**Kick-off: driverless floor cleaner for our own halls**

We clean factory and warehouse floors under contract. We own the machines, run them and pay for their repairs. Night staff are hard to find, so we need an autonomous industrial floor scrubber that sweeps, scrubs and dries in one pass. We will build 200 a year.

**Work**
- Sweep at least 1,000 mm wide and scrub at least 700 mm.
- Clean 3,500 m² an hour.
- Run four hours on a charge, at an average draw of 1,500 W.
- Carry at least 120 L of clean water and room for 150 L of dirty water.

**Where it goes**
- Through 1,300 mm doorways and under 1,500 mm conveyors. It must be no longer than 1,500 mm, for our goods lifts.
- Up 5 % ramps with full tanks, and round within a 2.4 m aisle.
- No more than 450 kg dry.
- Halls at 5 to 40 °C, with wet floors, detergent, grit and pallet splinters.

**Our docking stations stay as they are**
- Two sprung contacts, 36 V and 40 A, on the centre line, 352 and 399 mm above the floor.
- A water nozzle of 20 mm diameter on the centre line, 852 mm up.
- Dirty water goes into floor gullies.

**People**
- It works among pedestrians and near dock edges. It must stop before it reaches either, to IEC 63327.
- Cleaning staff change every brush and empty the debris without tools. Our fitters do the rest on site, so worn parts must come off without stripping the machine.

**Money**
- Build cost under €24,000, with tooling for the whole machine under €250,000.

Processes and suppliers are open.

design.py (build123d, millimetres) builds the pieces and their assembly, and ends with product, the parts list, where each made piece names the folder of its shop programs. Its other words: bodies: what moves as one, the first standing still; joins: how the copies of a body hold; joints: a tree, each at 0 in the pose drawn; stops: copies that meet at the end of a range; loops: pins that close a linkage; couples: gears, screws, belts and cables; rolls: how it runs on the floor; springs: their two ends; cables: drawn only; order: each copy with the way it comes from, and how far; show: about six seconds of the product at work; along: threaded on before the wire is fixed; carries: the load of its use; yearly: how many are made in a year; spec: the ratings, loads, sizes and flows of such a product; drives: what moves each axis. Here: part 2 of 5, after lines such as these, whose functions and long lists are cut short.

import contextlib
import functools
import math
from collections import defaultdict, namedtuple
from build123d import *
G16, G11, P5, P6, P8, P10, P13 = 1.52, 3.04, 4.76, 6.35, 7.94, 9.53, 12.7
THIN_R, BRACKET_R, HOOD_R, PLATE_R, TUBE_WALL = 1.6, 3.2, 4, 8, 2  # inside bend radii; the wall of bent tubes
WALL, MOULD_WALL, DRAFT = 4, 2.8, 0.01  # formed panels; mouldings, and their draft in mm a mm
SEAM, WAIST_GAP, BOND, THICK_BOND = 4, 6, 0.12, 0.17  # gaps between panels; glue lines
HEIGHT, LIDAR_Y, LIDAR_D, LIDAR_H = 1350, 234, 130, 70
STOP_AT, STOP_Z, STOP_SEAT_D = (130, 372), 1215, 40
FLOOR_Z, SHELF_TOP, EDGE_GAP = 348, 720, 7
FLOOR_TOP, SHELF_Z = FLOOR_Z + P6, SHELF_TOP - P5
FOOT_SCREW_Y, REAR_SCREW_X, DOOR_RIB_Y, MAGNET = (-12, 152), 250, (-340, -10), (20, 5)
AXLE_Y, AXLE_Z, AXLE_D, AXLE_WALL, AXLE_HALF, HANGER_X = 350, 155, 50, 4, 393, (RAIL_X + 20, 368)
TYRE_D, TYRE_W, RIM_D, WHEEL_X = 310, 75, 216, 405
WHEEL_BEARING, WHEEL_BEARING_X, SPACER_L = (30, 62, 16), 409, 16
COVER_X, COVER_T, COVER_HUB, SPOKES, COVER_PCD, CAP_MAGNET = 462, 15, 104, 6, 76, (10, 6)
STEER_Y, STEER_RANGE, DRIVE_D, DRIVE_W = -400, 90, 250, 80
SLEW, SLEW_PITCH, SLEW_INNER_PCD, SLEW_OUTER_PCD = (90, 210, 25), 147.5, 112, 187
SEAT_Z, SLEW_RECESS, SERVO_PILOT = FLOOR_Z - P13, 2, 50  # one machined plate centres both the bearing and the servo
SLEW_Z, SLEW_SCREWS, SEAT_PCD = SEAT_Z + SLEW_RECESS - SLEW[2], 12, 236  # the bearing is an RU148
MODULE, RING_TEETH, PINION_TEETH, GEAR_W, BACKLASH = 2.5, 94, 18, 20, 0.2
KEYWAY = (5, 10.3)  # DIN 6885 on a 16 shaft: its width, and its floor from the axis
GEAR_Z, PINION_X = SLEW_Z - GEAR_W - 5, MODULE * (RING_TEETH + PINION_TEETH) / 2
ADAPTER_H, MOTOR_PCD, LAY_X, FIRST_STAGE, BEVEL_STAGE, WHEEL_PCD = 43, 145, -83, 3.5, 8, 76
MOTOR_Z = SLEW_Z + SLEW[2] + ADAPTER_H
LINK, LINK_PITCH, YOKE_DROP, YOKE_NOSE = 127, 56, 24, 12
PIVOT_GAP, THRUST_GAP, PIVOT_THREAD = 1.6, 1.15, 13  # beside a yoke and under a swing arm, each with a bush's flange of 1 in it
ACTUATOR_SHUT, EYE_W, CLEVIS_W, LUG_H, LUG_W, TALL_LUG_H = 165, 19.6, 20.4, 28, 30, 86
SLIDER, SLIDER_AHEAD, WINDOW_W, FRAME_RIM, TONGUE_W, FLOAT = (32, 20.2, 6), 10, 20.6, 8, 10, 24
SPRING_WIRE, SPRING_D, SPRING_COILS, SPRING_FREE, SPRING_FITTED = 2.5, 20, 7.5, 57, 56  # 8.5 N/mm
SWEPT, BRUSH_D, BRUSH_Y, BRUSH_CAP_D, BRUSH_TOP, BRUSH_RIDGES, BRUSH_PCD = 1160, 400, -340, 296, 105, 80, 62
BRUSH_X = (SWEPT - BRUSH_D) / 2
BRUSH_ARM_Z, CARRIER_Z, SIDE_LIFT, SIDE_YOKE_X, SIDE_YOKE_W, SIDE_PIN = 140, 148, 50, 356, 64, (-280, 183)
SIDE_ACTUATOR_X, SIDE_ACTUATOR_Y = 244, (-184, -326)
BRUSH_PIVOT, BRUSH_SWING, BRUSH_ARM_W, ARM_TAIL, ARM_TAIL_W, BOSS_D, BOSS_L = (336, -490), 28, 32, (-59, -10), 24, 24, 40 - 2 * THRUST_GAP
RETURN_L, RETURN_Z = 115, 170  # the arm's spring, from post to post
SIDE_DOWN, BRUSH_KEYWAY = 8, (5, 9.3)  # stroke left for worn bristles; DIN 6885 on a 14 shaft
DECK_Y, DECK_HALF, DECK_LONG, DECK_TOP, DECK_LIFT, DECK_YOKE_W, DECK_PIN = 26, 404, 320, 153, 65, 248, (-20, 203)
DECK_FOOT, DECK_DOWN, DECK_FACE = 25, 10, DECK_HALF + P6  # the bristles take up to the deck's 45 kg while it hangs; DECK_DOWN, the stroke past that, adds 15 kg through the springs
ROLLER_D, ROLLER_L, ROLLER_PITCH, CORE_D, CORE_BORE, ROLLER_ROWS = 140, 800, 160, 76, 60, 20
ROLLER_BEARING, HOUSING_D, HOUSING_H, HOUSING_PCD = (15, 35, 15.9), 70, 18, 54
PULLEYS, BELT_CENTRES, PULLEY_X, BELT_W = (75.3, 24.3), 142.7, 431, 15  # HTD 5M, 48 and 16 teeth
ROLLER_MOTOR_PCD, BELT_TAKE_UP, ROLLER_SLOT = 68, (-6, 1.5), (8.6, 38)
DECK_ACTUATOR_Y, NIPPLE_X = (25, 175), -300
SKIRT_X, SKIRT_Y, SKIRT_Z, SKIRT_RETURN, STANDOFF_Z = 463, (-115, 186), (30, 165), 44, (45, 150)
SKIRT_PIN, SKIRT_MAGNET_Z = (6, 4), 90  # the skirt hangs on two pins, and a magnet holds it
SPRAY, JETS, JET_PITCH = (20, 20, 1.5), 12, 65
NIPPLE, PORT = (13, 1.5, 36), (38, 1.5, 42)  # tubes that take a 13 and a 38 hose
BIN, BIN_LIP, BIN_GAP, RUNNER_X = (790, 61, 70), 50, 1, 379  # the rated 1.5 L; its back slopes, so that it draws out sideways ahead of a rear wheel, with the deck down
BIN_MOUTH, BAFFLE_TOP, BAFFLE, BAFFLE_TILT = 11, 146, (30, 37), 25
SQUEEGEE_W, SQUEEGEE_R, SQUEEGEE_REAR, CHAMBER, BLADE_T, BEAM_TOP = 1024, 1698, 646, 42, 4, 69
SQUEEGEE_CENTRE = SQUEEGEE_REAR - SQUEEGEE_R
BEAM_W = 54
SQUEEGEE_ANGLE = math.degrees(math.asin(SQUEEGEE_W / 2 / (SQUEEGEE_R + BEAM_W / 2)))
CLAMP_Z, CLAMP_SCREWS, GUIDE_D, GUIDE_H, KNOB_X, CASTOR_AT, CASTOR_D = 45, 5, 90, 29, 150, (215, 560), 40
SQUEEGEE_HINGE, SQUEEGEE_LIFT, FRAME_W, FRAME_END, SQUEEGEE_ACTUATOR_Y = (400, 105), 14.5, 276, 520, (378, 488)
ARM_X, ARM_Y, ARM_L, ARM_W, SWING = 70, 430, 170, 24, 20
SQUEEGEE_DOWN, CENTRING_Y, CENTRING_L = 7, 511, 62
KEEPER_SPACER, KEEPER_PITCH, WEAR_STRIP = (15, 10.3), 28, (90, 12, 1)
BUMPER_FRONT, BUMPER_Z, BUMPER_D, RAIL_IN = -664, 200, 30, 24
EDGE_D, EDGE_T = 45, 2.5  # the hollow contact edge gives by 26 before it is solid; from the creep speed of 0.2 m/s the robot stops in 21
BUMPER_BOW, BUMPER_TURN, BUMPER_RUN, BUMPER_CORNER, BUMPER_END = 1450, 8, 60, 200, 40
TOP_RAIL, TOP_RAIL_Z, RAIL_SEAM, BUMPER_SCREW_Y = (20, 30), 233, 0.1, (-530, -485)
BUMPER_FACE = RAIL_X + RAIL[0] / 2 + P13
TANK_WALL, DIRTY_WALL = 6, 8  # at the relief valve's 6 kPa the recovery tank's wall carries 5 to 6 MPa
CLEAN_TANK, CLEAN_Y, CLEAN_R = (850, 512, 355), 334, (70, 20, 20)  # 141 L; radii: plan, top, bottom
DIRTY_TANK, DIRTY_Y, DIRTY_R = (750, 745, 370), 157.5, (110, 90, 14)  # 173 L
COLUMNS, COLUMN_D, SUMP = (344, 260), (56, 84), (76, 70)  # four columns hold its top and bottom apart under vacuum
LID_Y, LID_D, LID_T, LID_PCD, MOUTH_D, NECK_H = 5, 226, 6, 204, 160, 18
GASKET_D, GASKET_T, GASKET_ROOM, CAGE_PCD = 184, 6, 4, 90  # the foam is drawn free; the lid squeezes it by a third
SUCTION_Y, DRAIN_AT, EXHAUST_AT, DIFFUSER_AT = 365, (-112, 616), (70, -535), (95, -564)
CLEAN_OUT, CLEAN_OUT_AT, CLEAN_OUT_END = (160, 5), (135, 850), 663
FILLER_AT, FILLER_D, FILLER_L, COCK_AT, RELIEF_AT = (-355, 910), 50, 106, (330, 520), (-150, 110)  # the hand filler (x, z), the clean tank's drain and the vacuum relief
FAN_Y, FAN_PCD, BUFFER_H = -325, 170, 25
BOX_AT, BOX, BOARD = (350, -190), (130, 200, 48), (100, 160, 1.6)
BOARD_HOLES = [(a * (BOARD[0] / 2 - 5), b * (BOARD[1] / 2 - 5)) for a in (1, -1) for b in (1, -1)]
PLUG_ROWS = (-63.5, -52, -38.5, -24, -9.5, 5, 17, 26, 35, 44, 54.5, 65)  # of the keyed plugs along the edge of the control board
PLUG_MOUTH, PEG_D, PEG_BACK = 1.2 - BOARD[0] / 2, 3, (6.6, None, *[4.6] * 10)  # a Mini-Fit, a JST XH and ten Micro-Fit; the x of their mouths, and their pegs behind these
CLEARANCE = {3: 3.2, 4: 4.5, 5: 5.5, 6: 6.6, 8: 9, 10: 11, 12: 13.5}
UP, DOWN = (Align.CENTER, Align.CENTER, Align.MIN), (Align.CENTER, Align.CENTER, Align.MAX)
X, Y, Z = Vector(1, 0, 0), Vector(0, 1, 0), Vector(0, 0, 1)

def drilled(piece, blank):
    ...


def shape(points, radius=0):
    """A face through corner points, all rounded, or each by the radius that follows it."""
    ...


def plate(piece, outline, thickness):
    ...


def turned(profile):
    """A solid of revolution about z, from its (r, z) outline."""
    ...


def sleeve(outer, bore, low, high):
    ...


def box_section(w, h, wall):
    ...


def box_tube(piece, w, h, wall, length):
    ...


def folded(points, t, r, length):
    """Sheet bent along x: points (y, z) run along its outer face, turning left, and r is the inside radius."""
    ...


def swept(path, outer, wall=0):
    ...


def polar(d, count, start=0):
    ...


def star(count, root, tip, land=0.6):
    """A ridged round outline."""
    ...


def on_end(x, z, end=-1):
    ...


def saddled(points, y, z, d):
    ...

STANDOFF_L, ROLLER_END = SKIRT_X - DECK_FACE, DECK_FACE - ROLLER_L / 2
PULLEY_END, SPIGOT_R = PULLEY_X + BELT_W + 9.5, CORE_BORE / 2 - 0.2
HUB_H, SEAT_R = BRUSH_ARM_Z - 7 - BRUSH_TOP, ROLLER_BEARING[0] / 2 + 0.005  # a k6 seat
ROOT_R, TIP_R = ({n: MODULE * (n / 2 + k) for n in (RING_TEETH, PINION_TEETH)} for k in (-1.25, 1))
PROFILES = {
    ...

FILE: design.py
    "Bearing housing": [(18, 0), (HOUSING_D / 2, 0), (HOUSING_D / 2, HOUSING_H - 1), (HOUSING_D / 2 - 1, HOUSING_H), (15, HOUSING_H), (15, ROLLER_BEARING[2]), (17.5, ROLLER_BEARING[2]), (17.5, 0.5)],
    "Idler stub": [(0, 0), (12, 0), (12, 8), (9.5, 8), (9.5, 14), (SEAT_R, 14), (SEAT_R, 30), (7, 30.5), (0, 30.5)],
    "Idler hub": [(18, 7), (SPIGOT_R + 3.2, 7), (SPIGOT_R + 3.2, ROLLER_END - 0.6), (SPIGOT_R, ROLLER_END - 0.6), (SPIGOT_R, 50), (SPIGOT_R - 2, 52), (14, 52), (14, 29.9), (17.49, 29.9), (17.49, 7.5)],
    "Skirt standoff": [(0, 0), (7.5, 0), (8, 0.5), (8, STANDOFF_L), (SKIRT_PIN[0] / 2, STANDOFF_L), (SKIRT_PIN[0] / 2, STANDOFF_L + SKIRT_PIN[1] - 1), (SKIRT_PIN[0] / 2 - 1, STANDOFF_L + SKIRT_PIN[1]), (0, STANDOFF_L + SKIRT_PIN[1])],
    "Guide roller": [(5.1, 0), (GUIDE_D / 2 - 4, 0), (GUIDE_D / 2, 4), (GUIDE_D / 2, GUIDE_H - 4), (GUIDE_D / 2 - 4, GUIDE_H), (5.1, GUIDE_H)],
    "Roller cap": [(5.05, 0), (17, 0), (17, 8.4), (15, 10.4), (5.05, 10.4)],
    "Arm boss": [(0, 0), (BOSS_D / 2 - 0.5, 0), (BOSS_D / 2, 0.5), (BOSS_D / 2, BOSS_L - 0.5), (BOSS_D / 2 - 0.5, BOSS_L), (0, BOSS_L)],
    "Keeper spacer": [(4.5, 0), (KEEPER_SPACER[0] / 2, 0), (KEEPER_SPACER[0] / 2, KEEPER_SPACER[1]), (4.5, KEEPER_SPACER[1])],
    "Magnet post": [(0, 0), (9.5, 0), (10, 0.5), (10, STANDOFF_L - MAGNET[1] - BOND), (0, STANDOFF_L - MAGNET[1] - BOND)],
    # welded round the tank's mouth; the lid seats on its rim, over the gasket
    "Tank neck": [(MOUTH_D / 2, 0), (LID_D / 2, 0), (LID_D / 2, NECK_H), (GASKET_D / 2 + 0.1, NECK_H), (GASKET_D / 2 + 0.1, NECK_H - GASKET_ROOM), (MOUTH_D / 2, NECK_H - GASKET_ROOM)],
    "Tank lid": [(19, -NECK_H), (MOUTH_D / 2 - 3, -NECK_H), (MOUTH_D / 2 - 1, 2 - NECK_H), (MOUTH_D / 2 - 1, 0), (LID_D / 2, 0), (LID_D / 2, LID_T - 1), (LID_D / 2 - 1, LID_T), (19, LID_T)],
    # a level seat in the sloping roof, with the hole for a 22 mm push button
    "Stop seat": [(16, -22), (STOP_SEAT_D / 2 - 0.05, -22), (STOP_SEAT_D / 2 - 0.05, 0), (11.2, 0), (11.2, -4), (16, -4)],
}


def lathe_piece(piece):
    return drilled(piece, turned(PROFILES[piece]))


def make_stub_axle():
    return lathe_piece("Stub axle")


def make_bearing_spacer():
    return lathe_piece("Bearing spacer")


def teeth(count):
    """An involute spur gear of 20 degrees, with a tooth on +x."""
    pitch, root, tip = MODULE * count / 2, ROOT_R[count], TIP_R[count]
    base = pitch * math.cos(math.radians(20))

    def flank(r, extra=0):
        roll = math.acos(min(base / r, 1))
        return r, (math.pi * MODULE / 2 - BACKLASH / 2) / (2 * pitch) + math.tan(math.radians(20)) - math.radians(20) - math.tan(roll) + roll + extra / r

    foot = max(base, root + 0.5 * MODULE)
    spread = (0.85, 0.2) if count < 30 else (0.55, 0.1)  # the hob's root fillet
    side = [flank(root, spread[0]), flank(root + 0.45, spread[1]), flank(foot), flank((foot + tip) / 2), flank(tip)]
    edges = []
    for k in range(count):
        def at(r, a, k=k):
            return Vector(r * math.cos(a + 2 * math.pi * k / count), r * math.sin(a + 2 * math.pi * k / count))
        for s in (-1, 1):
            edges += [Edge.make_three_point_arc(*(at(r, s * a) for r, a in side[i:i + 3])) for i in (0, 2)]
        edges += [Edge.make_line(at(tip, -side[4][1]), at(tip, side[4][1])), Edge.make_line(at(*side[0]), at(root, -side[0][1], k + 1))]
    return Face(Wire(edges))


def toothed(piece, count, width):
    outline = [(min(r, ROOT_R[count] - 1), z) for r, z in PROFILES[piece]]
    rim = teeth(count) - Circle(ROOT_R[count] - 2)
    with BuildPart() as p:
        extrude(rim, amount=width, dir=Z)
        add(turned(outline))
    return p.part


def make_ring_gear():
    return drilled("Ring gear", toothed("Ring gear", RING_TEETH, GEAR_W))


def keyed(hub, wide, floor_r):
    with BuildPart() as p:
        add(hub)
        with Locations((floor_r / 2, 0, 0)):
            Box(floor_r, wide, 80, mode=Mode.SUBTRACT)
    return p.part


def make_pinion():
    return keyed(toothed("Pinion", PINION_TEETH, GEAR_W + 2), *KEYWAY)


def make_motor_adapter():
    return lathe_piece("Motor adapter")


def make_brush_hub():
    return keyed(lathe_piece("Brush hub"), *BRUSH_KEYWAY)


def make_roller_shaft():
    return lathe_piece("Roller shaft")


def make_bearing_housing():
    return lathe_piece("Bearing housing")


def make_idler_stub():
    return lathe_piece("Idler stub")


def make_idler_hub():
    return lathe_piece("Idler hub")


def make_skirt_standoff():
    return lathe_piece("Skirt standoff")


def make_magnet_post():
    return lathe_piece("Magnet post")


def make_arm_boss():
    return lathe_piece("Arm boss")


def make_keeper_spacer():
    return lathe_piece("Keeper spacer")


def make_stop_seat():
    return lathe_piece("Stop seat")


def make_guide_roller():
    return lathe_piece("Guide roller")


def make_roller_cap():
    return lathe_piece("Roller cap")


def make_tank_neck():
    return lathe_piece("Tank neck")


def make_tank_lid():
    return lathe_piece("Tank lid")


# ---------------------------------------------------------------- rear wheel trim

COVER_WEB, COVER_CUP, COVER_RIM = COVER_T - MOULD_WALL, COVER_HUB / 2 - 8, RIM_D / 2 - 1


def make_wheel_cover():
    """A spoked dish, with a cup in its middle for the screw heads."""
    w, lean = MOULD_WALL, DRAFT * COVER_T
    with BuildPart() as p:
        add(turned([(24, 0), (COVER_CUP + w - lean, 0), (COVER_CUP + w, COVER_WEB), (COVER_RIM - w - lean, COVER_WEB), (COVER_RIM - w, 0), (COVER_RIM, 0), (COVER_RIM - lean, COVER_T), (COVER_CUP, COVER_T), (COVER_CUP - lean, w), (24, w)]))
        with BuildSketch(Plane.XY.offset(COVER_T)) as windows:
            Circle(RIM_D / 2 - 11)
            Circle(COVER_HUB / 2, mode=Mode.SUBTRACT)
            with PolarLocations(RIM_D / 4, SPOKES):
                Rectangle(RIM_D / 2, 18, mode=Mode.SUBTRACT)
            fillet(windows.vertices(), 3)
        extrude(amount=-w, mode=Mode.SUBTRACT)
    return drilled("Wheel cover", p.part)


def make_rim_ring():
    return plate("Rim ring", Circle(RIM_D / 2 - 2) - Circle(RIM_D / 2 - 8), 2)


def make_hub_ring():
    return plate("Hub ring", Circle(COVER_HUB / 2) - Circle(COVER_HUB / 2 - 6), 2)


def make_hub_cap():
    with BuildSketch() as s:
        Circle(COVER_HUB / 2 - 6.3)
        add(shape([q for pair in zip(polar(76, 3), polar(10, 3, 60)) for q in ((*pair[0], 0.6), (*pair[1], 0))]), mode=Mode.SUBTRACT)  # vent, and grip for a hook
    return plate("Hub cap", s.sketch, 3)


# ---------------------------------------------------------------- lift linkages

def link_end(pin, lift, toward):
    """The chassis pin of a link whose other end, at pin, rises by lift with the link level at half way."""
    return pin[0] + toward * math.sqrt(LINK ** 2 - (lift / 2) ** 2), pin[1] + lift / 2


SIDE_ANCHOR, DECK_ANCHOR = link_end(SIDE_PIN, SIDE_LIFT, 1), link_end(DECK_PIN, DECK_LIFT, -1)


def channel(wide, drop, rise, front, rear, leg):
    """A U that runs along y, with its web drop below the origin and its legs cut to an outline (y, z)."""
    with BuildPart() as p:
        add(folded([(-wide / 2, rise), (-wide / 2, -drop), (wide / 2, -drop), (wide / 2, rise)], P6, PLATE_R, rear - front).moved(Pos(0, (front + rear) / 2) * Rot(0, 0, 90)))
        extrude(Plane.YZ * shape(leg), amount=wide, both=True, mode=Mode.INTERSECT)
    return p.part


def yoke(piece, wide):
    n = YOKE_NOSE
    return drilled(piece, channel(wide, YOKE_DROP, n + 1, -n - 1, LINK + n + 1, [(-n, -YOKE_DROP - 1), (LINK + n, -YOKE_DROP - 1), (LINK + n, n, n - 1), (-n, n, n - 1)]))


def make_side_yoke():
    return yoke("Side yoke", SIDE_YOKE_W)


def make_deck_yoke():
    return yoke("Deck yoke", DECK_YOKE_W)


def cheek(piece, reach, beyond, foot=22):
    """A plate that stands on its foot, reach from the first bush, and ends round a second one beyond it."""
    return plate(piece, shape([(-foot, -reach), (foot, -reach), (16, beyond + 16, 14), (-16, beyond + 16, 14)]), P6)


def make_side_hanger():
    return cheek("Side hanger", FLOOR_Z - SIDE_ANCHOR[1] - LINK_PITCH, LINK_PITCH)


def make_carrier_cheek():
    return cheek("Carrier cheek", SIDE_PIN[1] - CARRIER_Z - P6, LINK_PITCH, 17)


def make_deck_hanger():
    return cheek("Deck hanger", FLOOR_Z - DECK_ANCHOR[1] - LINK_PITCH, LINK_PITCH, 35)


def make_deck_cheek():
    """Its foot is a rib across the hood."""
    foot, rear = DECK_TOP - DECK_PIN[1], DECK_Y + DECK_LONG / 2 - 8 - DECK_PIN[0]
    return plate("Deck cheek", shape([(-70, foot), (rear, foot), (rear, foot + 14, 6), (28, foot + 24, 15), (16, LINK_PITCH + 16, 14), (-16, LINK_PITCH + 16, 14), (-28, foot + 20, 15), (-70, foot + 12, 6)]), P6)


def lug(piece, high, thickness=P8):
    return plate(piece, shape([(-LUG_W / 2, -high), (LUG_W / 2, -high), (12, 12, 11), (-12, 12, 11)]), thickness)


def make_lug():
    return lug("Lug", LUG_H)


def make_clevis_lug():
    return lug("Clevis lug", LUG_H, P6)


SPRING_NEAR = SLIDER[0] - SLIDER_AHEAD  # from the pin to the spring
SPRING_FAR = SPRING_NEAR + SPRING_FITTED
FRAME_SIDE, FRAME_HEAD = WINDOW_W / 2 + FRAME_RIM, SLIDER_AHEAD + FRAME_RIM


def float_window():
    half = [(-SLIDER_AHEAD, WINDOW_W / 2, 0.4), (SPRING_FAR, WINDOW_W / 2, 0.4), (SPRING_FAR, TONGUE_W / 2, 0.4), (SPRING_NEAR + FLOAT, TONGUE_W / 2, 1)]
    return shape(half + [(x, -y, r) for x, y, r in half[::-1]])


def make_deck_lug():
    rear, heel = SPRING_FAR + FRAME_RIM, DECK_Y + DECK_LONG / 2 - 8 - DECK_ACTUATOR_Y[1]
    outline = shape([(-115, -LUG_H), (heel, -LUG_H), (heel + 12, -FRAME_SIDE, 8), (rear, -FRAME_SIDE, 5), (rear, FRAME_SIDE, 5), (-FRAME_HEAD, FRAME_SIDE, 12), (-FRAME_HEAD, -10, 4), (-115, 8 - LUG_H, 3)])
    return plate("Deck lug", outline - float_window(), P6)


def make_tall_lug():
    outline = shape([(-FRAME_SIDE, -TALL_LUG_H), (FRAME_SIDE, -TALL_LUG_H), (FRAME_SIDE, FRAME_HEAD, 12), (-FRAME_SIDE, FRAME_HEAD, 12)])
    return plate("Tall lug", outline - Rot(0, 0, -90) * float_window(), P6)


def make_slider():
    return plate("Slider", Pos(SLIDER[0] / 2 - SLIDER_AHEAD, 0) * RectangleRounded(*SLIDER[:2], 2) - Circle(5.1), SLIDER[2])


def make_float_spring():
    return sleeve(SPRING_D, SPRING_D - 2 * SPRING_WIRE, 0, SPRING_FITTED)


def make_side_lug():
    """About the pin, which floats toward -x; the brush lies on the floor by its own weight."""
    front = SPRING_NEAR + FLOAT
    outline = shape([(-front - FRAME_RIM, -LUG_H), (FRAME_HEAD, -LUG_H), (FRAME_HEAD, FRAME_SIDE, 12), (-front - FRAME_RIM, FRAME_SIDE, 8)])
    return plate("Side lug", outline - Pos((SLIDER_AHEAD - front) / 2, 0) * RectangleRounded(SLIDER_AHEAD + front, WINDOW_W, 0.4), P6)


def make_carrier():
    """About the arm's pivot, with a bay in which the gearmotor swings; the right-hand one is the same plate turned over."""
    inner, outer, ledge = SIDE_ACTUATOR_X - BRUSH_PIVOT[0] - 20, SIDE_YOKE_X - BRUSH_PIVOT[0] + 46, SIDE_PIN[0] - BRUSH_PIVOT[1]
    bay = [(22, 20, 20), (-18, 65, 40), (-46, 114, 10), (-65, 128, 10), (-65, 170, 10), (-46, ledge - 21, 10), (outer, ledge - 21, 3)]
    back = [(outer, ledge + 24, 5), (inner + 30, ledge + 24, 15), (inner, ledge - 20, 15), (inner, 105, 15), (-56, 6, 15), (-16, -22, 15), (22, -22, 20)]
    return plate("Carrier", shape(bay + back) - Circle(BOSS_D / 2 + 0.15), P6)


BRUSH_REACH = Vector(BRUSH_X, BRUSH_Y) - Vector(BRUSH_PIVOT)


def make_brush_arm():
    """About its pivot; the tail takes the spring and meets the outer stop."""
    with BuildSketch() as s:
        for end, wide in ((BRUSH_REACH, BRUSH_ARM_W), (Vector(ARM_TAIL), ARM_TAIL_W)):
            with Locations(end / 2):
                SlotCenterToCenter(end.length, wide, rotation=math.degrees(math.atan2(end.Y, end.X)))
        with Locations(BRUSH_REACH):
            Circle(36)
            Circle(11.2, mode=Mode.SUBTRACT)
    return plate("Brush arm", s.sketch, P6)


# ---------------------------------------------------------------- scrub deck, about its middle

ROLLER_Z = ROLLER_D / 2
ROLLER_MOTOR_Z = ROLLER_Z + BELT_CENTRES
THROW = (DECK_FOOT + BIN_LIP, BAFFLE_TOP - 6)  # the windows through which the rear roller throws debris


def make_deck_hood():
    half = DECK_LONG / 2
    with BuildPart() as p:
        add(folded([(half, DECK_FOOT), (half, DECK_TOP), (-half, DECK_TOP), (-half, DECK_FOOT)], G11, HOOD_R, 2 * DECK_HALF))
        with BuildSketch(Plane.XZ.offset(-half - 1)):
            with Locations((0, sum(THROW) / 2)):
                with GridLocations(BIN[0] / 2 + 6, 0, 2, 1):
                    RectangleRounded(BIN[0] / 2 - 24, THROW[1] - THROW[0], 3)
        extrude(amount=G11 + 2, mode=Mode.SUBTRACT)
    return drilled("Deck hood", p.part)


def make_deck_side():
    """The left one, in (y, z): it drives the front roller and lets the rear one out. The right one is turned half round."""
    half, y = DECK_LONG / 2, -ROLLER_PITCH / 2
    with BuildSketch() as s:
        add(shape([(-half, DECK_FOOT, 5), (half, DECK_FOOT, 5), (half, 178, 8), (y + 62, 178, 15), (y + 48, ROLLER_MOTOR_Z + 48, 40), (y - 48, ROLLER_MOTOR_Z + 48, 40), (-half, 178, 30)]))
        for at, d in (((-y, ROLLER_Z), ROLLER_D + 4), ((y, ROLLER_Z), 30)):
            with Locations(at):
                Circle(d / 2, mode=Mode.SUBTRACT)
        for (u, v), d in [((0, 0), 32.6)] + [(at, CLEARANCE[6]) for at in polar(ROLLER_MOTOR_PCD, 4)]:
            with Locations((y + u, ROLLER_MOTOR_Z + v + sum(BELT_TAKE_UP) / 2)):
                SlotCenterToCenter(BELT_TAKE_UP[1] - BELT_TAKE_UP[0], d, rotation=90, mode=Mode.SUBTRACT)  # the motor slides to tension the belt
    return plate("Deck side", s.sketch, P6)


def make_idler_plate():
    return plate("Idler plate", shape([(-67, -45), (77, -45), (77, 76), (-67, 76)], 10), P5)


def make_spray_tube():
    return box_tube("Spray tube", *SPRAY, 2 * DECK_HALF)


def make_spray_nipple():
    return sleeve(NIPPLE[0], NIPPLE[0] - 2 * NIPPLE[1], 0, NIPPLE[2])


GUARD_EARS, GUARD_GAP = ((-54, 90), (54, 90)), ROLLER_Z - DECK_FOOT - PULLEYS[0] / 2  # the guard ends with the side plate's lower edge


def belt_hull(gap, small_gap=0):
    """The outline round both pulleys, so far outside them."""
    big, small = PULLEYS[0] / 2 + gap, PULLEYS[1] / 2 + gap + small_gap
    s = (big - small) / BELT_CENTRES
    c = math.sqrt(1 - s * s)
    with BuildSketch() as k:
        Circle(big)
        with Locations((0, BELT_CENTRES)):
            Circle(small)
        Polygon((big * c, big * s), (small * c, BELT_CENTRES + small * s), (-small * c, BELT_CENTRES + small * s), (-big * c, big * s), align=None)
    return k.sketch


def guard_body(inset=0):
    deep = PULLEY_END + 5 - DECK_FACE - inset
    with BuildPart() as p:
        loft([Pos(0, 0, z) * belt_hull(GUARD_GAP - inset - DRAFT * z, 24.5) for z in (0, deep)])
    return p.part


def make_belt_guard():
    """About the roller's axis, open toward the side plate."""
    with BuildPart() as p:
        add(guard_body())
        with Locations(*[(x - math.copysign(2, x), y, 0) for x, y in GUARD_EARS]):
            Box(22, 18, MOULD_WALL, align=UP)
        add(guard_body(MOULD_WALL), mode=Mode.SUBTRACT)
    return drilled("Belt guard", p.part)


def make_skirt():
    """Its outer face lies on z = 0 and its front edge turns in; it is turned over for the other side."""
    long = SKIRT_Y[1] - SKIRT_Y[0]
    return drilled("Skirt", folded([(-long, 0), (0, 0), (0, SKIRT_RETURN)], G16, THIN_R, SKIRT_Z[1] - SKIRT_Z[0]))


BIN_SLOPE = Vector(0, BIN_MOUTH - BIN[1], BIN[2] - G16)  # up the back's outer face


def make_bin():
    with BuildPart() as p:
        add(folded([(0, BIN_LIP), (0, 0), (BIN[1], 0)], G16, THIN_R, BIN[0]))
        with Locations((0, BIN[1] / 2 - 4, 0)):
            with GridLocations(44, 20, 16, 2):
                Cylinder(2, 2 * G16 + 2, mode=Mode.SUBTRACT)  # drains
    return p.part


def make_bin_back():
    return plate("Bin back", Rectangle(BIN[0], BIN_SLOPE.length - 2, align=(Align.CENTER, Align.MIN)), G16)


def make_throw_baffle():
    return folded([(BAFFLE[0], -BAFFLE[1]), (BAFFLE[0], 0), (0, 0)], G16, THIN_R, BIN[0])


def make_bin_end():
    """Its foot drops outside a runner, and a finger lifts and draws it by the hole."""
    return plate("Bin end", shape([(0, -3, 1), (BIN[1], -3, 1), (BIN[1], G16), (BIN_MOUTH, BIN[2]), (0, BIN[2])]) - Pos(15, 32) * Circle(9), G11)


def make_bin_runner():
    toe = BIN_GAP + BIN[1] + BRACKET_R + G11
    return folded([(-G11, 0), (toe, 0), (toe, 18)], G11, BRACKET_R, 30)


# ---------------------------------------------------------------- squeegee; the curved pieces lie about their centre

BEAM_Z = BEAM_TOP - P8
STRIPS = {  # inner radius, thickness, lower and upper edge
    "Front strap": (SQUEEGEE_R - CHAMBER / 2 - BLADE_T - G16, G16, 30, BEAM_Z - 2),
    "Front blade": (SQUEEGEE_R - CHAMBER / 2 - BLADE_T, BLADE_T, 0, BEAM_Z),
    "Front web": (SQUEEGEE_R - CHAMBER / 2, P6, 28, BEAM_Z),
    "Rear web": (SQUEEGEE_R + CHAMBER / 2 - P6, P6, 28, BEAM_Z),
    "Rear blade": (SQUEEGEE_R + CHAMBER / 2, BLADE_T, 0, BEAM_Z),
    "Rear strap": (SQUEEGEE_R + CHAMBER / 2 + BLADE_T, G16, 30, BEAM_Z - 2),
}
STRIP_ANGLE = {name: SQUEEGEE_ANGLE - (0 if "blade" in name else 0.4) for name in STRIPS}
NOTCHES, NOTCH = [2.4 * k for k in range(-6, 7)], (8, 10)  # let the water through the front blade


def on_beam(angle, r=SQUEEGEE_R, z=0):
    return Vector(r * math.sin(math.radians(angle)), r * math.cos(math.radians(angle)), z)


def sector(inner, outer, angle):
    with BuildSketch() as s:
        with BuildLine():
            for r in (inner, outer):
                ThreePointArc(*(on_beam(a, r) for a in (-angle, 0, angle)))
            for a in (-angle, angle):
                Line(on_beam(a, inner), on_beam(a, outer))
        make_face()
    return s.sketch


def strip(piece):
    r, t, low, high = STRIPS[piece]
    with BuildPart() as p:
        extrude(Pos(0, 0, low) * sector(r, r + t, STRIP_ANGLE[piece]), amount=high - low, dir=Z)
        if piece == "Front blade":
            with Locations(*[Pos(on_beam(a, r)) * Rot(0, 0, -a) for a in NOTCHES]):
                Box(NOTCH[0], 20, 2 * NOTCH[1], mode=Mode.SUBTRACT)
    return drilled(piece, p.part)


def make_front_strap():
    return strip("Front strap")


def make_front_blade():
    return strip("Front blade")


def make_front_web():
    return strip("Front web")


def make_rear_web():
    return strip("Rear web")


def make_rear_blade():
    return strip("Rear blade")


def make_rear_strap():
    return strip("Rear strap")


def make_beam_top():
    return plate("Beam top", sector(SQUEEGEE_R - BEAM_W / 2, SQUEEGEE_R + BEAM_W / 2, SQUEEGEE_ANGLE) - Pos(0, SQUEEGEE_R) * Circle(PORT[0] / 2 - PORT[1]), P8)


def make_beam_end():
    return plate("Beam end", Rectangle(CHAMBER - 2 * P6 - 0.6, BEAM_Z - 8), G11)


def make_suction_port():
    return sleeve(PORT[0], PORT[0] - 2 * PORT[1], 0, PORT[2])


KNOB_Y = SQUEEGEE_CENTRE + math.sqrt(SQUEEGEE_R ** 2 - KNOB_X ** 2)


def make_squeegee_mount():
    front, wide, rear = FRAME_END + 15, CASTOR_AT[0] + 40, KNOB_Y + 16
    half = [(wide, front, 10), (wide, front + 52, 10), (KNOB_X + 26, rear, 8), (42, rear, 5), (26, SQUEEGEE_REAR - 28, 8)]
    with BuildSketch() as s:
        add(shape(half + [(-x, y, r) for x, y, r in half[::-1]]))
        with Locations((KNOB_X, KNOB_Y + 20), (-KNOB_X, KNOB_Y + 20)):
            SlotCenterToCenter(40, 8.6, rotation=90, mode=Mode.SUBTRACT)
    return plate("Squeegee mount", s.sketch, P6)


def make_swing_arm():
    return plate("Swing arm", Pos(0, ARM_L / 2) * SlotCenterToCenter(ARM_L, ARM_W, rotation=90), P8)


def make_lift_frame():
    """About its hinge."""
    drop, rear = SQUEEGEE_HINGE[1] - BEAM_TOP, FRAME_END - SQUEEGEE_HINGE[0]
    return drilled("Lift frame", channel(FRAME_W, drop, 15, -16, rear + 1, [(-15, -drop - 1), (rear, -drop - 1), (rear, 14, 10), (-15, 14, 12)]))


def make_arm_keeper():
    rear, inner, outer = FRAME_END - 1 - ARM_Y, -WEAR_STRIP[0] / 2, 59
    return plate("Arm keeper", shape([(inner, rear - 18, 4), (10, rear - 30, 30), (34, 30, 6), (outer, 30, 6), (outer, rear, 4), (inner, rear, 2)]), P8)


def make_wear_strip():
    return plate("Wear strip", Rectangle(*WEAR_STRIP[:2]), WEAR_STRIP[2])


def make_squeegee_cheek():
    """About the axle, on which it is welded."""
    y, z = SQUEEGEE_HINGE[0] - AXLE_Y, SQUEEGEE_HINGE[1] - AXLE_Z
    return plate("Squeegee cheek", saddled([(0, 36, 4), (0, -38, 4), (y + 4, z - 18, 14), (y + 24, z + 6, 14), (34, 30, 10)], 0, 0, AXLE_D + 0.2), P6)


# ---------------------------------------------------------------- bumper

def bumper_path(inset=0):
    """The centre line of a rail, level at z = 0, from its right end to its left."""
    a, bow, corner = math.radians(BUMPER_TURN), BUMPER_BOW - inset, BUMPER_CORNER - inset
    front = BUMPER_FRONT + EDGE_D / 2 + inset
    p1 = Vector(bow * math.sin(a), front + bow * (1 - math.cos(a)))
    p2 = p1 + Vector(math.cos(a), math.sin(a)) * BUMPER_RUN
    p3 = p2 + Vector(1 - math.sin(a), math.cos(a)) * corner
    m1, m2, m3 = (Vector(-p.X, p.Y) for p in (p1, p2, p3))
    with BuildLine() as line:
        Line(m3 + Y * BUMPER_END, m3)
        RadiusArc(m3, m2, -corner)
        Line(m2, m1)
        ThreePointArc(m1, (0, front), p1)
        Line(p1, p2)
        RadiusArc(p2, p3, -corner)
        Line(p3, p3 + Y * BUMPER_END)
    return line.wire()


def make_bumper_rail():
    return swept(bumper_path(RAIL_IN), BUMPER_D, TUBE_WALL)


def top_rail_path():
    """From its left end to the seam in the middle; the right half is the same piece turned over."""
    path = bumper_path(RAIL_IN)
    return Wire([edge.reversed() for edge in path.trim(0.5 + RAIL_SEAM / 2 / path.length, 1).order_edges()[::-1]])


def make_top_rail():
    path = top_rail_path()
    with BuildPart() as p:
        with BuildSketch(Plane(path @ 0, x_dir=X, z_dir=path % 0)):
            add(box_section(*TOP_RAIL, TUBE_WALL))
        sweep(path=path)
    return p.part


def make_bumper_arm():
    y = bumper_path(RAIL_IN).intersect(Plane.YZ.offset(BUMPER_FACE + P6 / 2)).vertex().Y
    back, top = y + TOP_RAIL[0] / 2 + 0.7, TOP_RAIL_Z + TOP_RAIL[1] / 2
    with BuildSketch() as s:
        add(shape([(-465, 338, 5), (-548, 338, 10), (-568, 262, 15), (back, top - 2), (back, BUMPER_Z), (y, BUMPER_Z), (y + 4, BUMPER_Z - 22), (-565, BUMPER_Z - 8, 15), (-515, 276, 15), (-465, 276, 5)]))
        with Locations((y, BUMPER_Z)):
            Circle(BUMPER_D / 2 + 0.7, mode=Mode.SUBTRACT)
    return plate("Bumper arm", s.sketch, P6)


# ---------------------------------------------------------------- tanks

def tank_block(size, radii, inset):
    """The outside of a tank, or its inside, with its foot still sharp."""
    (w, l, h), (corner, top, _) = size, radii
    with BuildPart() as p:
        with BuildSketch(Plane.XY.offset(inset)):
            RectangleRounded(w - 2 * inset, l - 2 * inset, corner - inset)
        extrude(amount=h - 2 * inset)
        fillet(p.edges().group_by(Axis.Z)[-1], top - inset)
    return p.part

def grooved(block, size, radii, inset, plain=None):
    """Rounds a tank's foot; upright grooves stiffen its four walls, but for the plain place."""
    (w, l, h), r, foot = size, 30 + inset, radii[2] - inset
    lip, low = r + foot + 2, inset - 0.2
    with BuildPart() as p:
        add(block)
        fillet(p.edges().group_by(Axis.Z)[0], foot)
        with Locations(*[(x, s * (l / 2 + 22), 0) for x in (-220, 0, 220) for s in (1, -1) if (x, s) != plain], *[(s * (w / 2 + 22), y, 0) for y in (-l / 6, l / 6) for s in (1, -1)]):
            add(turned([(0, -5), (lip, -5), (lip, low), (r, low, foot), (r, h - low, foot), (lip, h - low), (lip, h + 5), (0, h + 5)]), mode=Mode.SUBTRACT)
    return p.part


def clean_body(inset=0):
    return grooved(tank_block(CLEAN_TANK, CLEAN_R, inset), CLEAN_TANK, CLEAN_R, inset)


def recovery_body(inset=0):
    """A sump reaches back over the clean tank, so that the outlet lies in the bottom."""
    rear, high, (wide, deep), foot = DIRTY_TANK[1] / 2, DIRTY_TANK[2], SUMP, DIRTY_R[2]
    with BuildPart() as sump:
        with BuildSketch(Plane.XY.offset(inset)):
            with Locations((DRAIN_AT[0], DRAIN_AT[1] - DIRTY_Y - 70)):
                RectangleRounded(wide - 2 * inset, 140 + wide - 2 * inset, 32 - inset)
        extrude(amount=deep - 2 * inset)
        fillet(sump.edges().group_by(Axis.Z)[-1], 20 - inset)
    with BuildPart() as block:
        add([tank_block(DIRTY_TANK, DIRTY_R, inset), sump.part])
        root = block.edges().filter_by_position(Axis.Y, rear - inset - 0.01, rear - inset + 0.01).filter_by_position(Axis.Z, inset + 1, deep)
        fillet(root, 8 + inset)
    with BuildPart() as p:
        add(grooved(block.part, DIRTY_TANK, DIRTY_R, inset, (220, 1)))
        with GridLocations(*COLUMNS, 2, 2):
            Cone(*(d / 2 + inset for d in COLUMN_D), high, align=UP, mode=Mode.SUBTRACT)
        fillet([e for e in p.edges(Select.LAST).filter_by(GeomType.CIRCLE) if e.is_closed], foot - inset)
    return p.part


def make_clean_tank():
    with BuildPart() as p:
        add(clean_body())
        add(clean_body(TANK_WALL), mode=Mode.SUBTRACT)
    return drilled("Clean tank", p.part)


def make_recovery_tank():
    with BuildPart() as p:
        add(recovery_body())
        add(recovery_body(DIRTY_WALL), mode=Mode.SUBTRACT)
        with Locations((0, LID_Y - DIRTY_Y, DIRTY_TANK[2])):
            Cylinder(MOUTH_D / 2, 3 * DIRTY_WALL, mode=Mode.SUBTRACT)
    return drilled("Recovery tank", p.part)


def make_clean_out_neck():
    return sleeve(CLEAN_OUT[0], CLEAN_OUT[0] - 2 * CLEAN_OUT[1], 0, CLEAN_OUT_END - DIRTY_Y - DIRTY_TANK[1] / 2)


def filler_knee():
    """Where the hand filler turns down to the clean tank."""
    return on_end(*FILLER_AT, 1).offset(-FILLER_L).origin


def make_lid_gasket():
    return plate("Lid gasket", Circle(GASKET_D / 2) - Circle(MOUTH_D / 2), GASKET_T)


def make_cable_seal():
    """A grommet strip over the control box's entry, with a slot for each plug's leads."""
    with BuildSketch() as s:
        RectangleRounded(BOX[1] - 24, 30, 3)
        for k, row in enumerate(PLUG_ROWS):
            with Locations((row, 0)):
                SlotOverall(14, 5.2 if k else 7.2, rotation=90, mode=Mode.SUBTRACT)
    return plate("Cable seal", s.sketch, 3)


def make_control_board():
    with BuildSketch() as s:
        Rectangle(*BOARD[:2])
        with Locations(*BOARD_HOLES):
            Circle(CLEARANCE[3] / 2, mode=Mode.SUBTRACT)
        with Locations(*[(PLUG_MOUTH + back, row) for back, row in zip(PEG_BACK, PLUG_ROWS) if back]):
            Circle(PEG_D / 2, mode=Mode.SUBTRACT)
    with BuildPart() as p:
        extrude(s.sketch, amount=BOARD[2])
    return p.part


# ---------------------------------------------------------------- bought: fasteners and bearings

HEADS = {"Cap": {3: (5.5, 3), 4: (7, 4), 5: (8.5, 5), 6: (10, 6), 8: (13, 8), 10: (16, 10)}, "Button": {5: (9.5, 2.75), 6: (10.5, 3.3)}, "Sunk": {5: (11.2, 3.1)}, "Hex": {12: (18, 7.5)}}
STANDARD = {"Cap": "ISO4762", "Button": "ISO7380", "Sunk": "ISO10642", "Hex": "ISO4017", "Set": "ISO4026"}
KEY = {3: 2.5, 4: 3, 5: 4, 6: 5, 8: 6, 10: 8}


def screw_sizes(name):
    """Kind, diameter and length, from a name such as Cap screw M8x25."""
    return name.split()[0], *(int(n) for n in name.split(" M")[1].split("x"))


def screw(name):
    kind, d, length = screw_sizes(name)
    across, high = HEADS[kind][d] if kind in HEADS else (d, 0)
    r, top = across / 2, 0 if kind in ("Sunk", "Set") else high
    head = {"Cap": [(d / 2, 0), (r, 0), (r, high, 0.1 * d)], "Button": [(d / 2, 0), (r, 0), (r, 0.3 * high), (0.7 * r, high, 0.3 * d)], "Sunk": [(d / 2, -high), (r, 0)]}.get(kind, [(d / 2, 0)])
    with BuildPart() as p:
        add(turned([(0, -length), (d / 2, -length), *head, (0, 0 if kind == "Hex" else top)]))
        with BuildSketch(Plane.XY.offset(top)):
            RegularPolygon(r if kind == "Hex" else KEY[d] / 2 * (1 if kind == "Cap" else 0.7), 6, major_radius=False)
        extrude(amount=-high if kind == "Hex" else -0.45 * d, mode=Mode.ADD if kind == "Hex" else Mode.SUBTRACT)
    return p.part


def shoulder_screw(length):
    with BuildPart() as p:
        add(turned([(0, -PIVOT_THREAD), (4, -PIVOT_THREAD), (4, 0), (4.98, 0), (4.98, length), (8, length), (8, length + 7, 0.8), (0, length + 7)]))
        with BuildSketch(Plane.XY.offset(length + 7)):
            RegularPolygon(2.5, 6, major_radius=False)
        extrude(amount=-4, mode=Mode.SUBTRACT)
    return p.part


def nut(d, across, high):
    with BuildPart() as p:
        with BuildSketch():
            RegularPolygon(across / 2, 6, major_radius=False)
            Circle(d / 2, mode=Mode.SUBTRACT)
        extrude(amount=high)
    return p.part


PIN_L, PIN_END, PIN_WASHER = 45, 4.5, (30, 10.5, 2.5)


def make_clevis_pin():
    with BuildPart() as p:
        add(turned([(0, -PIN_L), (4.2, -PIN_L), (4.97, 2 - PIN_L), (4.97, 0), (9, 0), (9, 3), (8, 4), (0, 4)]))
        with Locations(Plane((0, 0, PIN_END - PIN_L), z_dir=X)):
            Cylinder(1.6, 20, mode=Mode.SUBTRACT)
    return p.part


def make_r_clip():
    """About its pin, with the straight leg along x."""
    wire, long = 2.5, 45
    grip, eye, bend, y = 5 + wire / 2, 2.4 * wire, 2 * wire, 3.2 * wire
    x = math.sqrt((grip + bend) ** 2 - y ** 2)
    back = -x - math.sqrt((bend + eye) ** 2 - (y - eye) ** 2)
    f, g = eye / (eye + bend), grip / (grip + bend)
    with BuildLine() as line:
        arc = Line((long + back - eye - wire / 2, 0), (back, 0))
        for end in ((back - f * (x + back), eye + f * (y - eye)), (-g * x, g * y), (g * x, g * y), (x + 0.77 * bend, y - 0.64 * bend)):
            arc = TangentArc(arc @ 1, end, tangent=arc % 1)
    return swept(line.wire(), wire)


def tension_spring(wire, across, long):
    """As fitted: along y, with a loop round each of its two posts, which stand so far apart."""
    r = (across - wire) / 2
    eye = r - wire / 2 - 5
    coils = eye + r + 1.75 * wire
    with BuildPart() as p:
        add(sleeve(across, across - 2 * wire, coils, long - coils).moved(Rot(-90, 0, 0)))
        for s, y in ((1, eye), (-1, long - eye)):
            with Locations((0, y, 0)):
                Torus(r, wire / 2)
            with Locations(Plane((s * r, y, 0), z_dir=s * Y)):
                Cylinder(0.45 * wire, coils + 1, align=UP)
    return p.part


def make_centring_spring():
    return tension_spring(2, 15, CENTRING_L)


def make_return_spring():
    return tension_spring(2.8, 22, RETURN_L)


def make_bush():
    with BuildPart() as p:
        with Locations((0, 0, -6)):
            Cylinder(6, 7, align=UP)
        chamfer(p.edges().filter_by(GeomType.CIRCLE).sort_by(Axis.Z)[0], 0.8, 0.8 * math.tan(math.radians(30)), reference=p.faces().filter_by(GeomType.CYLINDER)[0])
        Cylinder(9, 1, align=UP)
        Cylinder(5, 21, mode=Mode.SUBTRACT)
        rims = p.edges().filter_by(GeomType.CIRCLE).group_by(Axis.Z)[-1].sort_by(SortBy.RADIUS)
        chamfer(rims[0], 0.3)
        fillet(rims[-1], 0.2)
    return p.part


def ring(seat_d, track_d, wide):
    """A bearing's ring, with rounded corners at its seat."""
    r, middle = track_d / 2, wide / 2
    return turned([(seat_d / 2, 0, 0.6), (seat_d / 2, wide, 0.6), (r, wide), (r, middle + 2), (r + 2, middle), (r, middle - 2), (r, 0)])


def race(bearing, outer):
    bore, d, wide = bearing
    return ring(d, (bore + d) / 2 - 2.9, wide) if outer else ring(bore, (bore + d) / 2 - 3, wide)


def slewing_ring(outer):
    piece, (bore, d, high) = "Slewing outer ring" if outer else "Slewing inner ring", SLEW
    return drilled(piece, ring(d, SLEW_PITCH + 0.1, high) if outer else ring(bore, SLEW_PITCH, high))


def make_fan_buffer():
    return drilled("Fan buffer", turned([(0, 0), (12.5, 0), (12.5, BUFFER_H), (0, BUFFER_H)]))


def make_star_knob():
    with BuildPart() as p:
        add(turned([(0, -16), (4, -16), (4, 0), (7, 0), (7, 13), (20, 16), (20, 26, 3), (0, 26)]))
        with PolarLocations(23, 7):
            Cylinder(6.5, 60, mode=Mode.SUBTRACT)
    return p.part


def tube_plug(head, bore, deep):
    """Its ribs are drawn as the tube bends them."""
    r = bore / 2 + 0.04
    ribs = [q for z in range(-deep, -3, 4) for q in ((r - 1.5, z), (r, z + 1), (r, z + 3), (r - 1.5, z + 3))]
    return turned([(0, -deep), *ribs, (r - 1.5, 0), (head / 2, 0), (head / 2, 2, 1.5), (0, 2)])


def make_top_rail_plug():
    wide, high = TOP_RAIL
    with BuildPart() as p:
        with BuildSketch():
            RectangleRounded(wide, high, 1.5 * TUBE_WALL)
        extrude(amount=2)
        with BuildSketch():
            RectangleRounded(wide - 2 * TUBE_WALL + 0.04, high - 2 * TUBE_WALL + 0.04, 1.5)
        extrude(amount=-14)
    return p.part


def snap_in(head, hole, wall, shut):
    """A plug or a bushing whose barb catches behind a wall."""
    r, catch = hole / 2 - 0.05, -wall - 0.3
    middle = [(0, 2), (0, 0.5), (r - 1.2, 0.5)] if shut else [(r - 1.2, 2)]
    return turned([(r - 1.2, catch - 3), (r - 0.4, catch - 3), (r + 0.45, catch), (r, catch), (r, 0), (head / 2, 0), (head / 2, 2, 1.5), *middle])


# ---------------------------------------------------------------- bought: running gear but for the rear tyres

WHEEL_R, STAGE_Z = DRIVE_D / 2, 259
LAY_R = (-LAY_X - 0.2) / (1 + FIRST_STAGE), (-LAY_X - 0.2) / (1 + 1 / FIRST_STAGE)
CROWN_R, COUPLING_TOP = 72, SLEW_Z + 40


def on_axle(x):
    """z along the drive wheel's axle, x from the steering axis."""
    return Plane((x, 0, WHEEL_R), x_dir=Y, z_dir=X).location


def make_reducer_case():
    """About the steering axis, with z = 0 on the floor."""
    with BuildPart() as p:
        add(turned([(0, STAGE_Z - 5), (40, STAGE_Z - 5), (40, GEAR_Z - 16), (67, GEAR_Z - 16), (67, GEAR_Z), (29.97, GEAR_Z), (29.97, GEAR_Z + 8), (0, GEAR_Z + 8)]))
        with Locations((LAY_X, 0, STAGE_Z - 5)):
            Cylinder(LAY_R[1] + 5, 21, align=UP)
        with Locations((LAY_X, 0, WHEEL_R)):
            Box(74, 64, STAGE_Z - WHEEL_R, align=UP)
        add(turned([(0, 0), (40, 0), (48, 18), (CROWN_R + 12, 30, 8), (CROWN_R + 12, 80, 6), (0, 80)]).moved(on_axle(LAY_X - 42)))
        with Locations((0, 0, STAGE_Z - 0.1)):
            Cylinder(LAY_R[0] + 2, 10.2, align=UP, mode=Mode.SUBTRACT)
            Cylinder(15.03, 60, align=UP, mode=Mode.SUBTRACT)
        with Locations((LAY_X, 0, STAGE_Z - 1)):
            Cylinder(LAY_R[1] + 1, 12, align=UP, mode=Mode.SUBTRACT)
            Cylinder(10.03, 85, align=DOWN, mode=Mode.SUBTRACT)
        add(turned([(0, 4), (22.53, 4), (22.53, 30), (CROWN_R + 5, 40), (CROWN_R + 5, 66), (22.53, 66), (22.53, 81), (0, 81)]).moved(on_axle(LAY_X - 42)), mode=Mode.SUBTRACT)
    return drilled("Reducer case", p.part)


def make_reducer_input():
    """Its hollow end takes an IEC 80 shaft, 19 with a key of 6."""
    with BuildPart() as p:
        add(turned([(0, STAGE_Z), (LAY_R[0], STAGE_Z), (LAY_R[0], STAGE_Z + 10), (15, STAGE_Z + 10), (15, COUPLING_TOP), (9.51, COUPLING_TOP), (9.51, COUPLING_TOP - 30), (0, COUPLING_TOP - 30)]))
        with Locations((9, 0, COUPLING_TOP)):
            Box(6.6, 6.02, 60, mode=Mode.SUBTRACT)
    return p.part


def make_reducer_layshaft():
    foot = WHEEL_R + CROWN_R - 16
    return turned([(0, foot), (CROWN_R / BEVEL_STAGE, foot), (CROWN_R / BEVEL_STAGE, foot + 20), (10, foot + 20), (10, STAGE_Z), (LAY_R[1], STAGE_Z), (LAY_R[1], STAGE_Z + 10), (0, STAGE_Z + 10)])


def make_reducer_output():
    gear = LAY_X + CROWN_R / BEVEL_STAGE + 1.5
    return drilled("Reducer output", turned([(0, LAY_X - 37), (22.5, LAY_X - 37), (22.5, gear), (CROWN_R, gear), (CROWN_R, gear + 12), (22.5, gear + 12), (22.5, -44), (49, -44), (49, -20), (24.97, -20), (24.97, -10), (0, -10)]))


def make_drive_wheel():
    half = DRIVE_W / 2
    return drilled("Drive wheel", turned([(25, -20), (88, -20), (92, -half), (WHEEL_R, -half, 10), (WHEEL_R, half, 10), (92, half), (88, -8), (25, -8)]))


MOTOR_L, BRAKE_L, ENCODER_L = 165, 45, 28


def make_traction_stator():
    return drilled("Traction stator", turned([(9.6, -3), (39.97, -3), (39.97, 0), (82, 0), (82, 12), (60, 12), (60, MOTOR_L, 3), (9.6, MOTOR_L), (9.6, MOTOR_L - 18), (35.5, MOTOR_L - 18), (35.5, 22), (9.6, 22)]))


def make_traction_rotor():
    foot, top = COUPLING_TOP - 28 - MOTOR_Z, MOTOR_L + BRAKE_L + ENCODER_L - 8
    with BuildPart() as p:
        add(turned([(0, foot), (9.5, foot), (9.5, 23), (35, 23), (35, MOTOR_L - 19), (9.5, MOTOR_L - 19), (9.5, MOTOR_L + 8), (42, MOTOR_L + 8), (42, MOTOR_L + 14), (5, MOTOR_L + 14), (5, top), (0, top)]))
        with Locations((9, 0, foot + 15)):
            Box(6, 6, 25)  # key
    return p.part


def make_traction_brake():
    """Its release lever latches open, and is reached through a side door."""
    with BuildPart() as p:
        add(turned([(44, 0), (54, 0), (54, BRAKE_L, 2), (12, BRAKE_L), (12, 14.3), (44, 14.3)]))
        extrude(Plane.XZ * shape([(50, 18), (63, 18, 4), (63, 88), (57, 88), (57, 30), (50, 30)]), amount=7, both=True)
        with Locations((60, 0, 94)):
            Sphere(10)
    return p.part


def make_traction_encoder():
    return turned([(5.1, 0), (29, 0), (29, ENCODER_L, 2), (0, ENCODER_L), (0, ENCODER_L - 6), (5.1, ENCODER_L - 6)])


SERVO_NOSE, SERVO_L = FLOOR_TOP - GEAR_Z - GEAR_W - 8, 205


def make_servo_case():
    with BuildPart() as p:
        add(turned([(10.03, -SERVO_NOSE), (SERVO_PILOT / 2 - 0.01, -SERVO_NOSE), (SERVO_PILOT / 2 - 0.01, 0), (29, 0), (29, 85), (27, 85), (27, 92), (29, 92), (29, SERVO_L, 4), (0, SERVO_L), (0, 21), (10.03, 21)]))
        with BuildSketch():
            RectangleRounded(62, 62, 5)
            Circle(20, mode=Mode.SUBTRACT)
        extrude(amount=10)
        with Locations((40, 0, SERVO_L - 30)):
            Box(30, 12, 5)  # the brake's release lever
    return drilled("Servo case", p.part)


def make_servo_output():
    """With its key; z = 0 at the shaft's end."""
    with BuildPart() as p:
        add(turned([(0, 0.5), (7.98, 0.5), (7.98, GEAR_W + 2), (10, GEAR_W + 2), (10, FLOOR_TOP - GEAR_Z + 21), (0, FLOOR_TOP - GEAR_Z + 21)]))
        with Locations((7.5, 0, GEAR_W / 2 + 1)):
            Box(5, 4.96, 18)
    return drilled("Servo output", p.part)


def make_rear_tyre():
    r = TYRE_D / 2
    with BuildPart() as p:
        add(turned([(RIM_D / 2, 3), (r - 26, 0, 30), (r, 4, 16), (r, TYRE_W - 4, 16), (r - 26, TYRE_W, 30), (RIM_D / 2, TYRE_W - 3)]))
        with Locations((0, 0, 6), (0, 0, TYRE_W - 6)):
            with PolarLocations(r, 40):
                Box(9, 3, 16, mode=Mode.SUBTRACT)  # shoulder tread
    return p.part


def make_wheel_centre():
    seat, face, r = WHEEL_BEARING_X - WHEEL_X + WHEEL_BEARING[2], COVER_X - WHEEL_X, WHEEL_BEARING[1] / 2 - 0.01
    return drilled("Wheel centre", turned([(r, 3), (47, 3), (47, 26), (RIM_D / 2 - 5, 26), (RIM_D / 2 - 5, 3), (RIM_D / 2, 3), (RIM_D / 2, face), (RIM_D / 2 - 5, face), (RIM_D / 2 - 5, 31), (47, 31), (47, face), (r, face), (r, seat + SPACER_L), (r - 3, seat + SPACER_L), (r - 3, seat), (r, seat)]))


CASTOR_H, CASTOR_TRAIL, SHIM = 63, 18, 1.6  # on two shims, it lets the blades lie over by 3


def make_castor_top():
    return drilled("Castor top", turned([(0, -18), (9, -18), (9, -15.2), (6, -15.2), (6, -11.8), (17, -11.8), (17, 0), (0, 0)]))


def make_castor_fork():
    axle = (CASTOR_TRAIL, CASTOR_D / 2 - CASTOR_H)
    with BuildPart() as p:
        extrude(Plane.YZ * shape([(-16, -12), (-16, -18), (axle[0] - 6, axle[1] - 8, 5), (axle[0] + 9, axle[1] - 6, 5), (22, -12)]), amount=13, both=True)
        with Locations((0, 0, -15)):
            Box(21, 120, 80, align=DOWN, mode=Mode.SUBTRACT)
        Cylinder(6.05, 40, mode=Mode.SUBTRACT)
        with Locations(Plane((0, *axle), z_dir=X)):
            Cylinder(3, 26)
    return p.part


def make_castor_wheel():
    return turned([(3.05, -10), (CASTOR_D / 2, -10, 4), (CASTOR_D / 2, 10, 4), (3.05, 10)])


# ---------------------------------------------------------------- bought: brushes, their drives and the actuators

def make_actuator_case():
    """Its rear eye on the origin, the pin along x and the rod along z."""
    with BuildPart() as p:
        extrude(Plane.YZ * shape([(-10, -10, 9.9), (10, -10, 9.9), (10, 18), (-10, 18)]), amount=EYE_W / 2, both=True)
        with BuildSketch(Plane.XY.offset(18)):
            with Locations((22, 0)):
                SlotOverall(78, 36)
        extrude(amount=44)
        with Locations((0, 0, 62)):
            Cylinder(15, ACTUATOR_SHUT - 85, align=UP)
        with Locations((42, 0, 62)):
            Cylinder(17, 66, align=UP)
        with Locations((0, 0, 22)):
            Cylinder(9.05, ACTUATOR_SHUT, align=UP, mode=Mode.SUBTRACT)
        with Locations(Plane.YZ):
            Cylinder(5.05, 30, mode=Mode.SUBTRACT)
    return p.part


def make_actuator_rod():
    with BuildPart() as p:
        with Locations((0, 0, -10)):
            Cylinder(9, ACTUATOR_SHUT - 35, align=DOWN)
        extrude(Plane.YZ * shape([(-9, -10), (9, -10), (9, 9, 8.9), (-9, 9, 8.9)]), amount=EYE_W / 2, both=True)
        with Locations(Plane.YZ):
            Cylinder(5.05, 30, mode=Mode.SUBTRACT)
    return p.part


GEARMOTOR_L = 140


def make_side_gearmotor():
    return drilled("Side gearmotor", turned([(8.53, -4), (11, -4), (11, 0), (28, 0), (28, 52), (30, 54), (30, GEARMOTOR_L, 5), (0, GEARMOTOR_L), (0, 16), (8.53, 16)]))


def make_side_motor_shaft():
    """z = 0 on the hub's flange; a key drives the hub, and a flat takes its set screw."""
    with BuildPart() as p:
        add(turned([(0, -4), (6.98, -4), (6.98, HUB_H), (8.5, HUB_H), (8.5, BRUSH_ARM_Z + P6 - BRUSH_TOP + 15), (0, BRUSH_ARM_Z + P6 - BRUSH_TOP + 15)]))
        with Locations((-9, 0, HUB_H / 2 + 4)):
            Box(6, 16, 12, mode=Mode.SUBTRACT)
        with Locations((6.5, 0, HUB_H / 2 - 2)):
            Box(5, 4.96, 22)
    return p.part


def make_side_brush():
    r, foot = BRUSH_CAP_D / 2, BRUSH_TOP - 38
    rings = [(0, BRUSH_D / 2), (foot / 2, (BRUSH_D / 2 + r) / 2 + 1), (foot, r - 8)]
    with BuildPart() as p:
        add(Solid.make_loft([star(BRUSH_RIDGES, tip - 6, tip).moved(Pos(0, 0, z)) for z, tip in rings[::2]], ruled=True))
        add(turned([(0, -1), (BRUSH_D / 2 - 44, -1), (r - 36, foot + 1), (0, foot + 1)]), mode=Mode.SUBTRACT)
        add(turned([(15, BRUSH_TOP - 10), (48, BRUSH_TOP - 10), (52, BRUSH_TOP - 5), (r - 44, BRUSH_TOP - 5), (r - 36, foot), (r, foot, 2), (r, foot + 18, 3), (r - 26, BRUSH_TOP - 7), (r - 27, BRUSH_TOP, 2), (15, BRUSH_TOP)]))
    return drilled("Side brush", p.part)


def make_roller():
    """Rows of bristles on a tube; both ends are slotted for a cross pin, so that it can be turned end for end."""
    with BuildPart() as p:
        extrude(Face(star(ROLLER_ROWS, CORE_D / 2, ROLLER_D / 2 - 0.15, 0.35)), amount=ROLLER_L, dir=-Z)
        Cylinder(CORE_BORE / 2, 2 * ROLLER_L, mode=Mode.SUBTRACT)
        with Locations((0, 0, 0), (0, 0, -ROLLER_L)):
            Box(CORE_D - 4, ROLLER_SLOT[0], 2 * ROLLER_SLOT[1], mode=Mode.SUBTRACT)
    return p.part


ROLLER_MOTOR_L = 185


def make_roller_motor():
    """z = 0 on its flange, toward the shaft."""
    return drilled("Roller motor", turned([(6.05, 3), (16, 3), (16, 0), (50, 0, 2), (50, -ROLLER_MOTOR_L, 6), (0, -ROLLER_MOTOR_L), (0, 6 - ROLLER_MOTOR_L), (6.05, 6 - ROLLER_MOTOR_L), (6.05, 22 - ROLLER_MOTOR_L), (30.5, 22 - ROLLER_MOTOR_L), (30.5, -22), (6.05, -22)]))


def make_roller_rotor():
    end = PULLEY_END - DECK_HALF
    with BuildPart() as p:
        add(turned([(0, end), (6, end), (6, -23), (30, -23), (30, 23 - ROLLER_MOTOR_L), (6, 23 - ROLLER_MOTOR_L), (6, 7 - ROLLER_MOTOR_L), (0, 7 - ROLLER_MOTOR_L)]))
        with Locations((8, 0, end)):
            Box(6, 12, 50, mode=Mode.SUBTRACT)  # a flat for the set screw
    return p.part


def pulley(piece, d, bore, hub, reach):
    """z = 0 at the belt's inner edge."""
    r, rim, end = d / 2, d / 2 + 3.5, PULLEY_END - PULLEY_X
    return drilled(piece, turned([(bore / 2, -reach), (10, -reach), (10, -1.5), (rim, -1.5), (rim, -0.5), (r, -0.5), (r, BELT_W + 0.5), (rim, BELT_W + 0.5), (rim, BELT_W + 1.5), (hub / 2, BELT_W + 1.5), (hub / 2, end), (bore / 2, end)]))


def make_roller_pulley():
    return pulley("Roller pulley", PULLEYS[0], 15.02, 30, PULLEY_X - DECK_FACE - ROLLER_BEARING[2])


def make_motor_pulley():
    return pulley("Motor pulley", PULLEYS[1], 12.02, 26, 3)


def make_belt():
    with BuildPart() as p:
        extrude(belt_hull(2.2) - belt_hull(0), amount=BELT_W, dir=Z)
    return p.part


# ---------------------------------------------------------------- bought: bumper edge, sensors and lamps

def edge_section(place, inset):
    """Round in front, and cupped behind for the rail."""
    with BuildSketch() as s:
        Circle(EDGE_D / 2 - inset)
        with Locations((-RAIL_IN, 0)):
            Circle(BUMPER_D / 2 + 0.1 + inset, mode=Mode.SUBTRACT)
    return place * s.sketch


def make_safety_edge():
    path = bumper_path()
    start = Plane(path @ 0, x_dir=-X, z_dir=path % 0)
    with BuildPart() as p:
        sweep(edge_section(start, 0) - edge_section(start, EDGE_T), path=path)
        for end, out in ((0, -X), (1, X)):
            extrude(edge_section(Plane(path @ end, x_dir=out, z_dir=Y), 0), amount=EDGE_T, dir=Y)  # end caps
    return p.part


def make_roof_lidar():
    return drilled("Roof lidar", turned([(0, 0), (LIDAR_D / 2, 0), (LIDAR_D / 2, 10), (LIDAR_D / 2 - 1, 10), (LIDAR_D / 2 - 2, LIDAR_H - 13), (0, LIDAR_H - 13)]))


def make_lidar_cap():
    return turned([(0, LIDAR_H - 13), (LIDAR_D / 2, LIDAR_H - 13), (LIDAR_D / 2, LIDAR_H, 6), (0, LIDAR_H)])
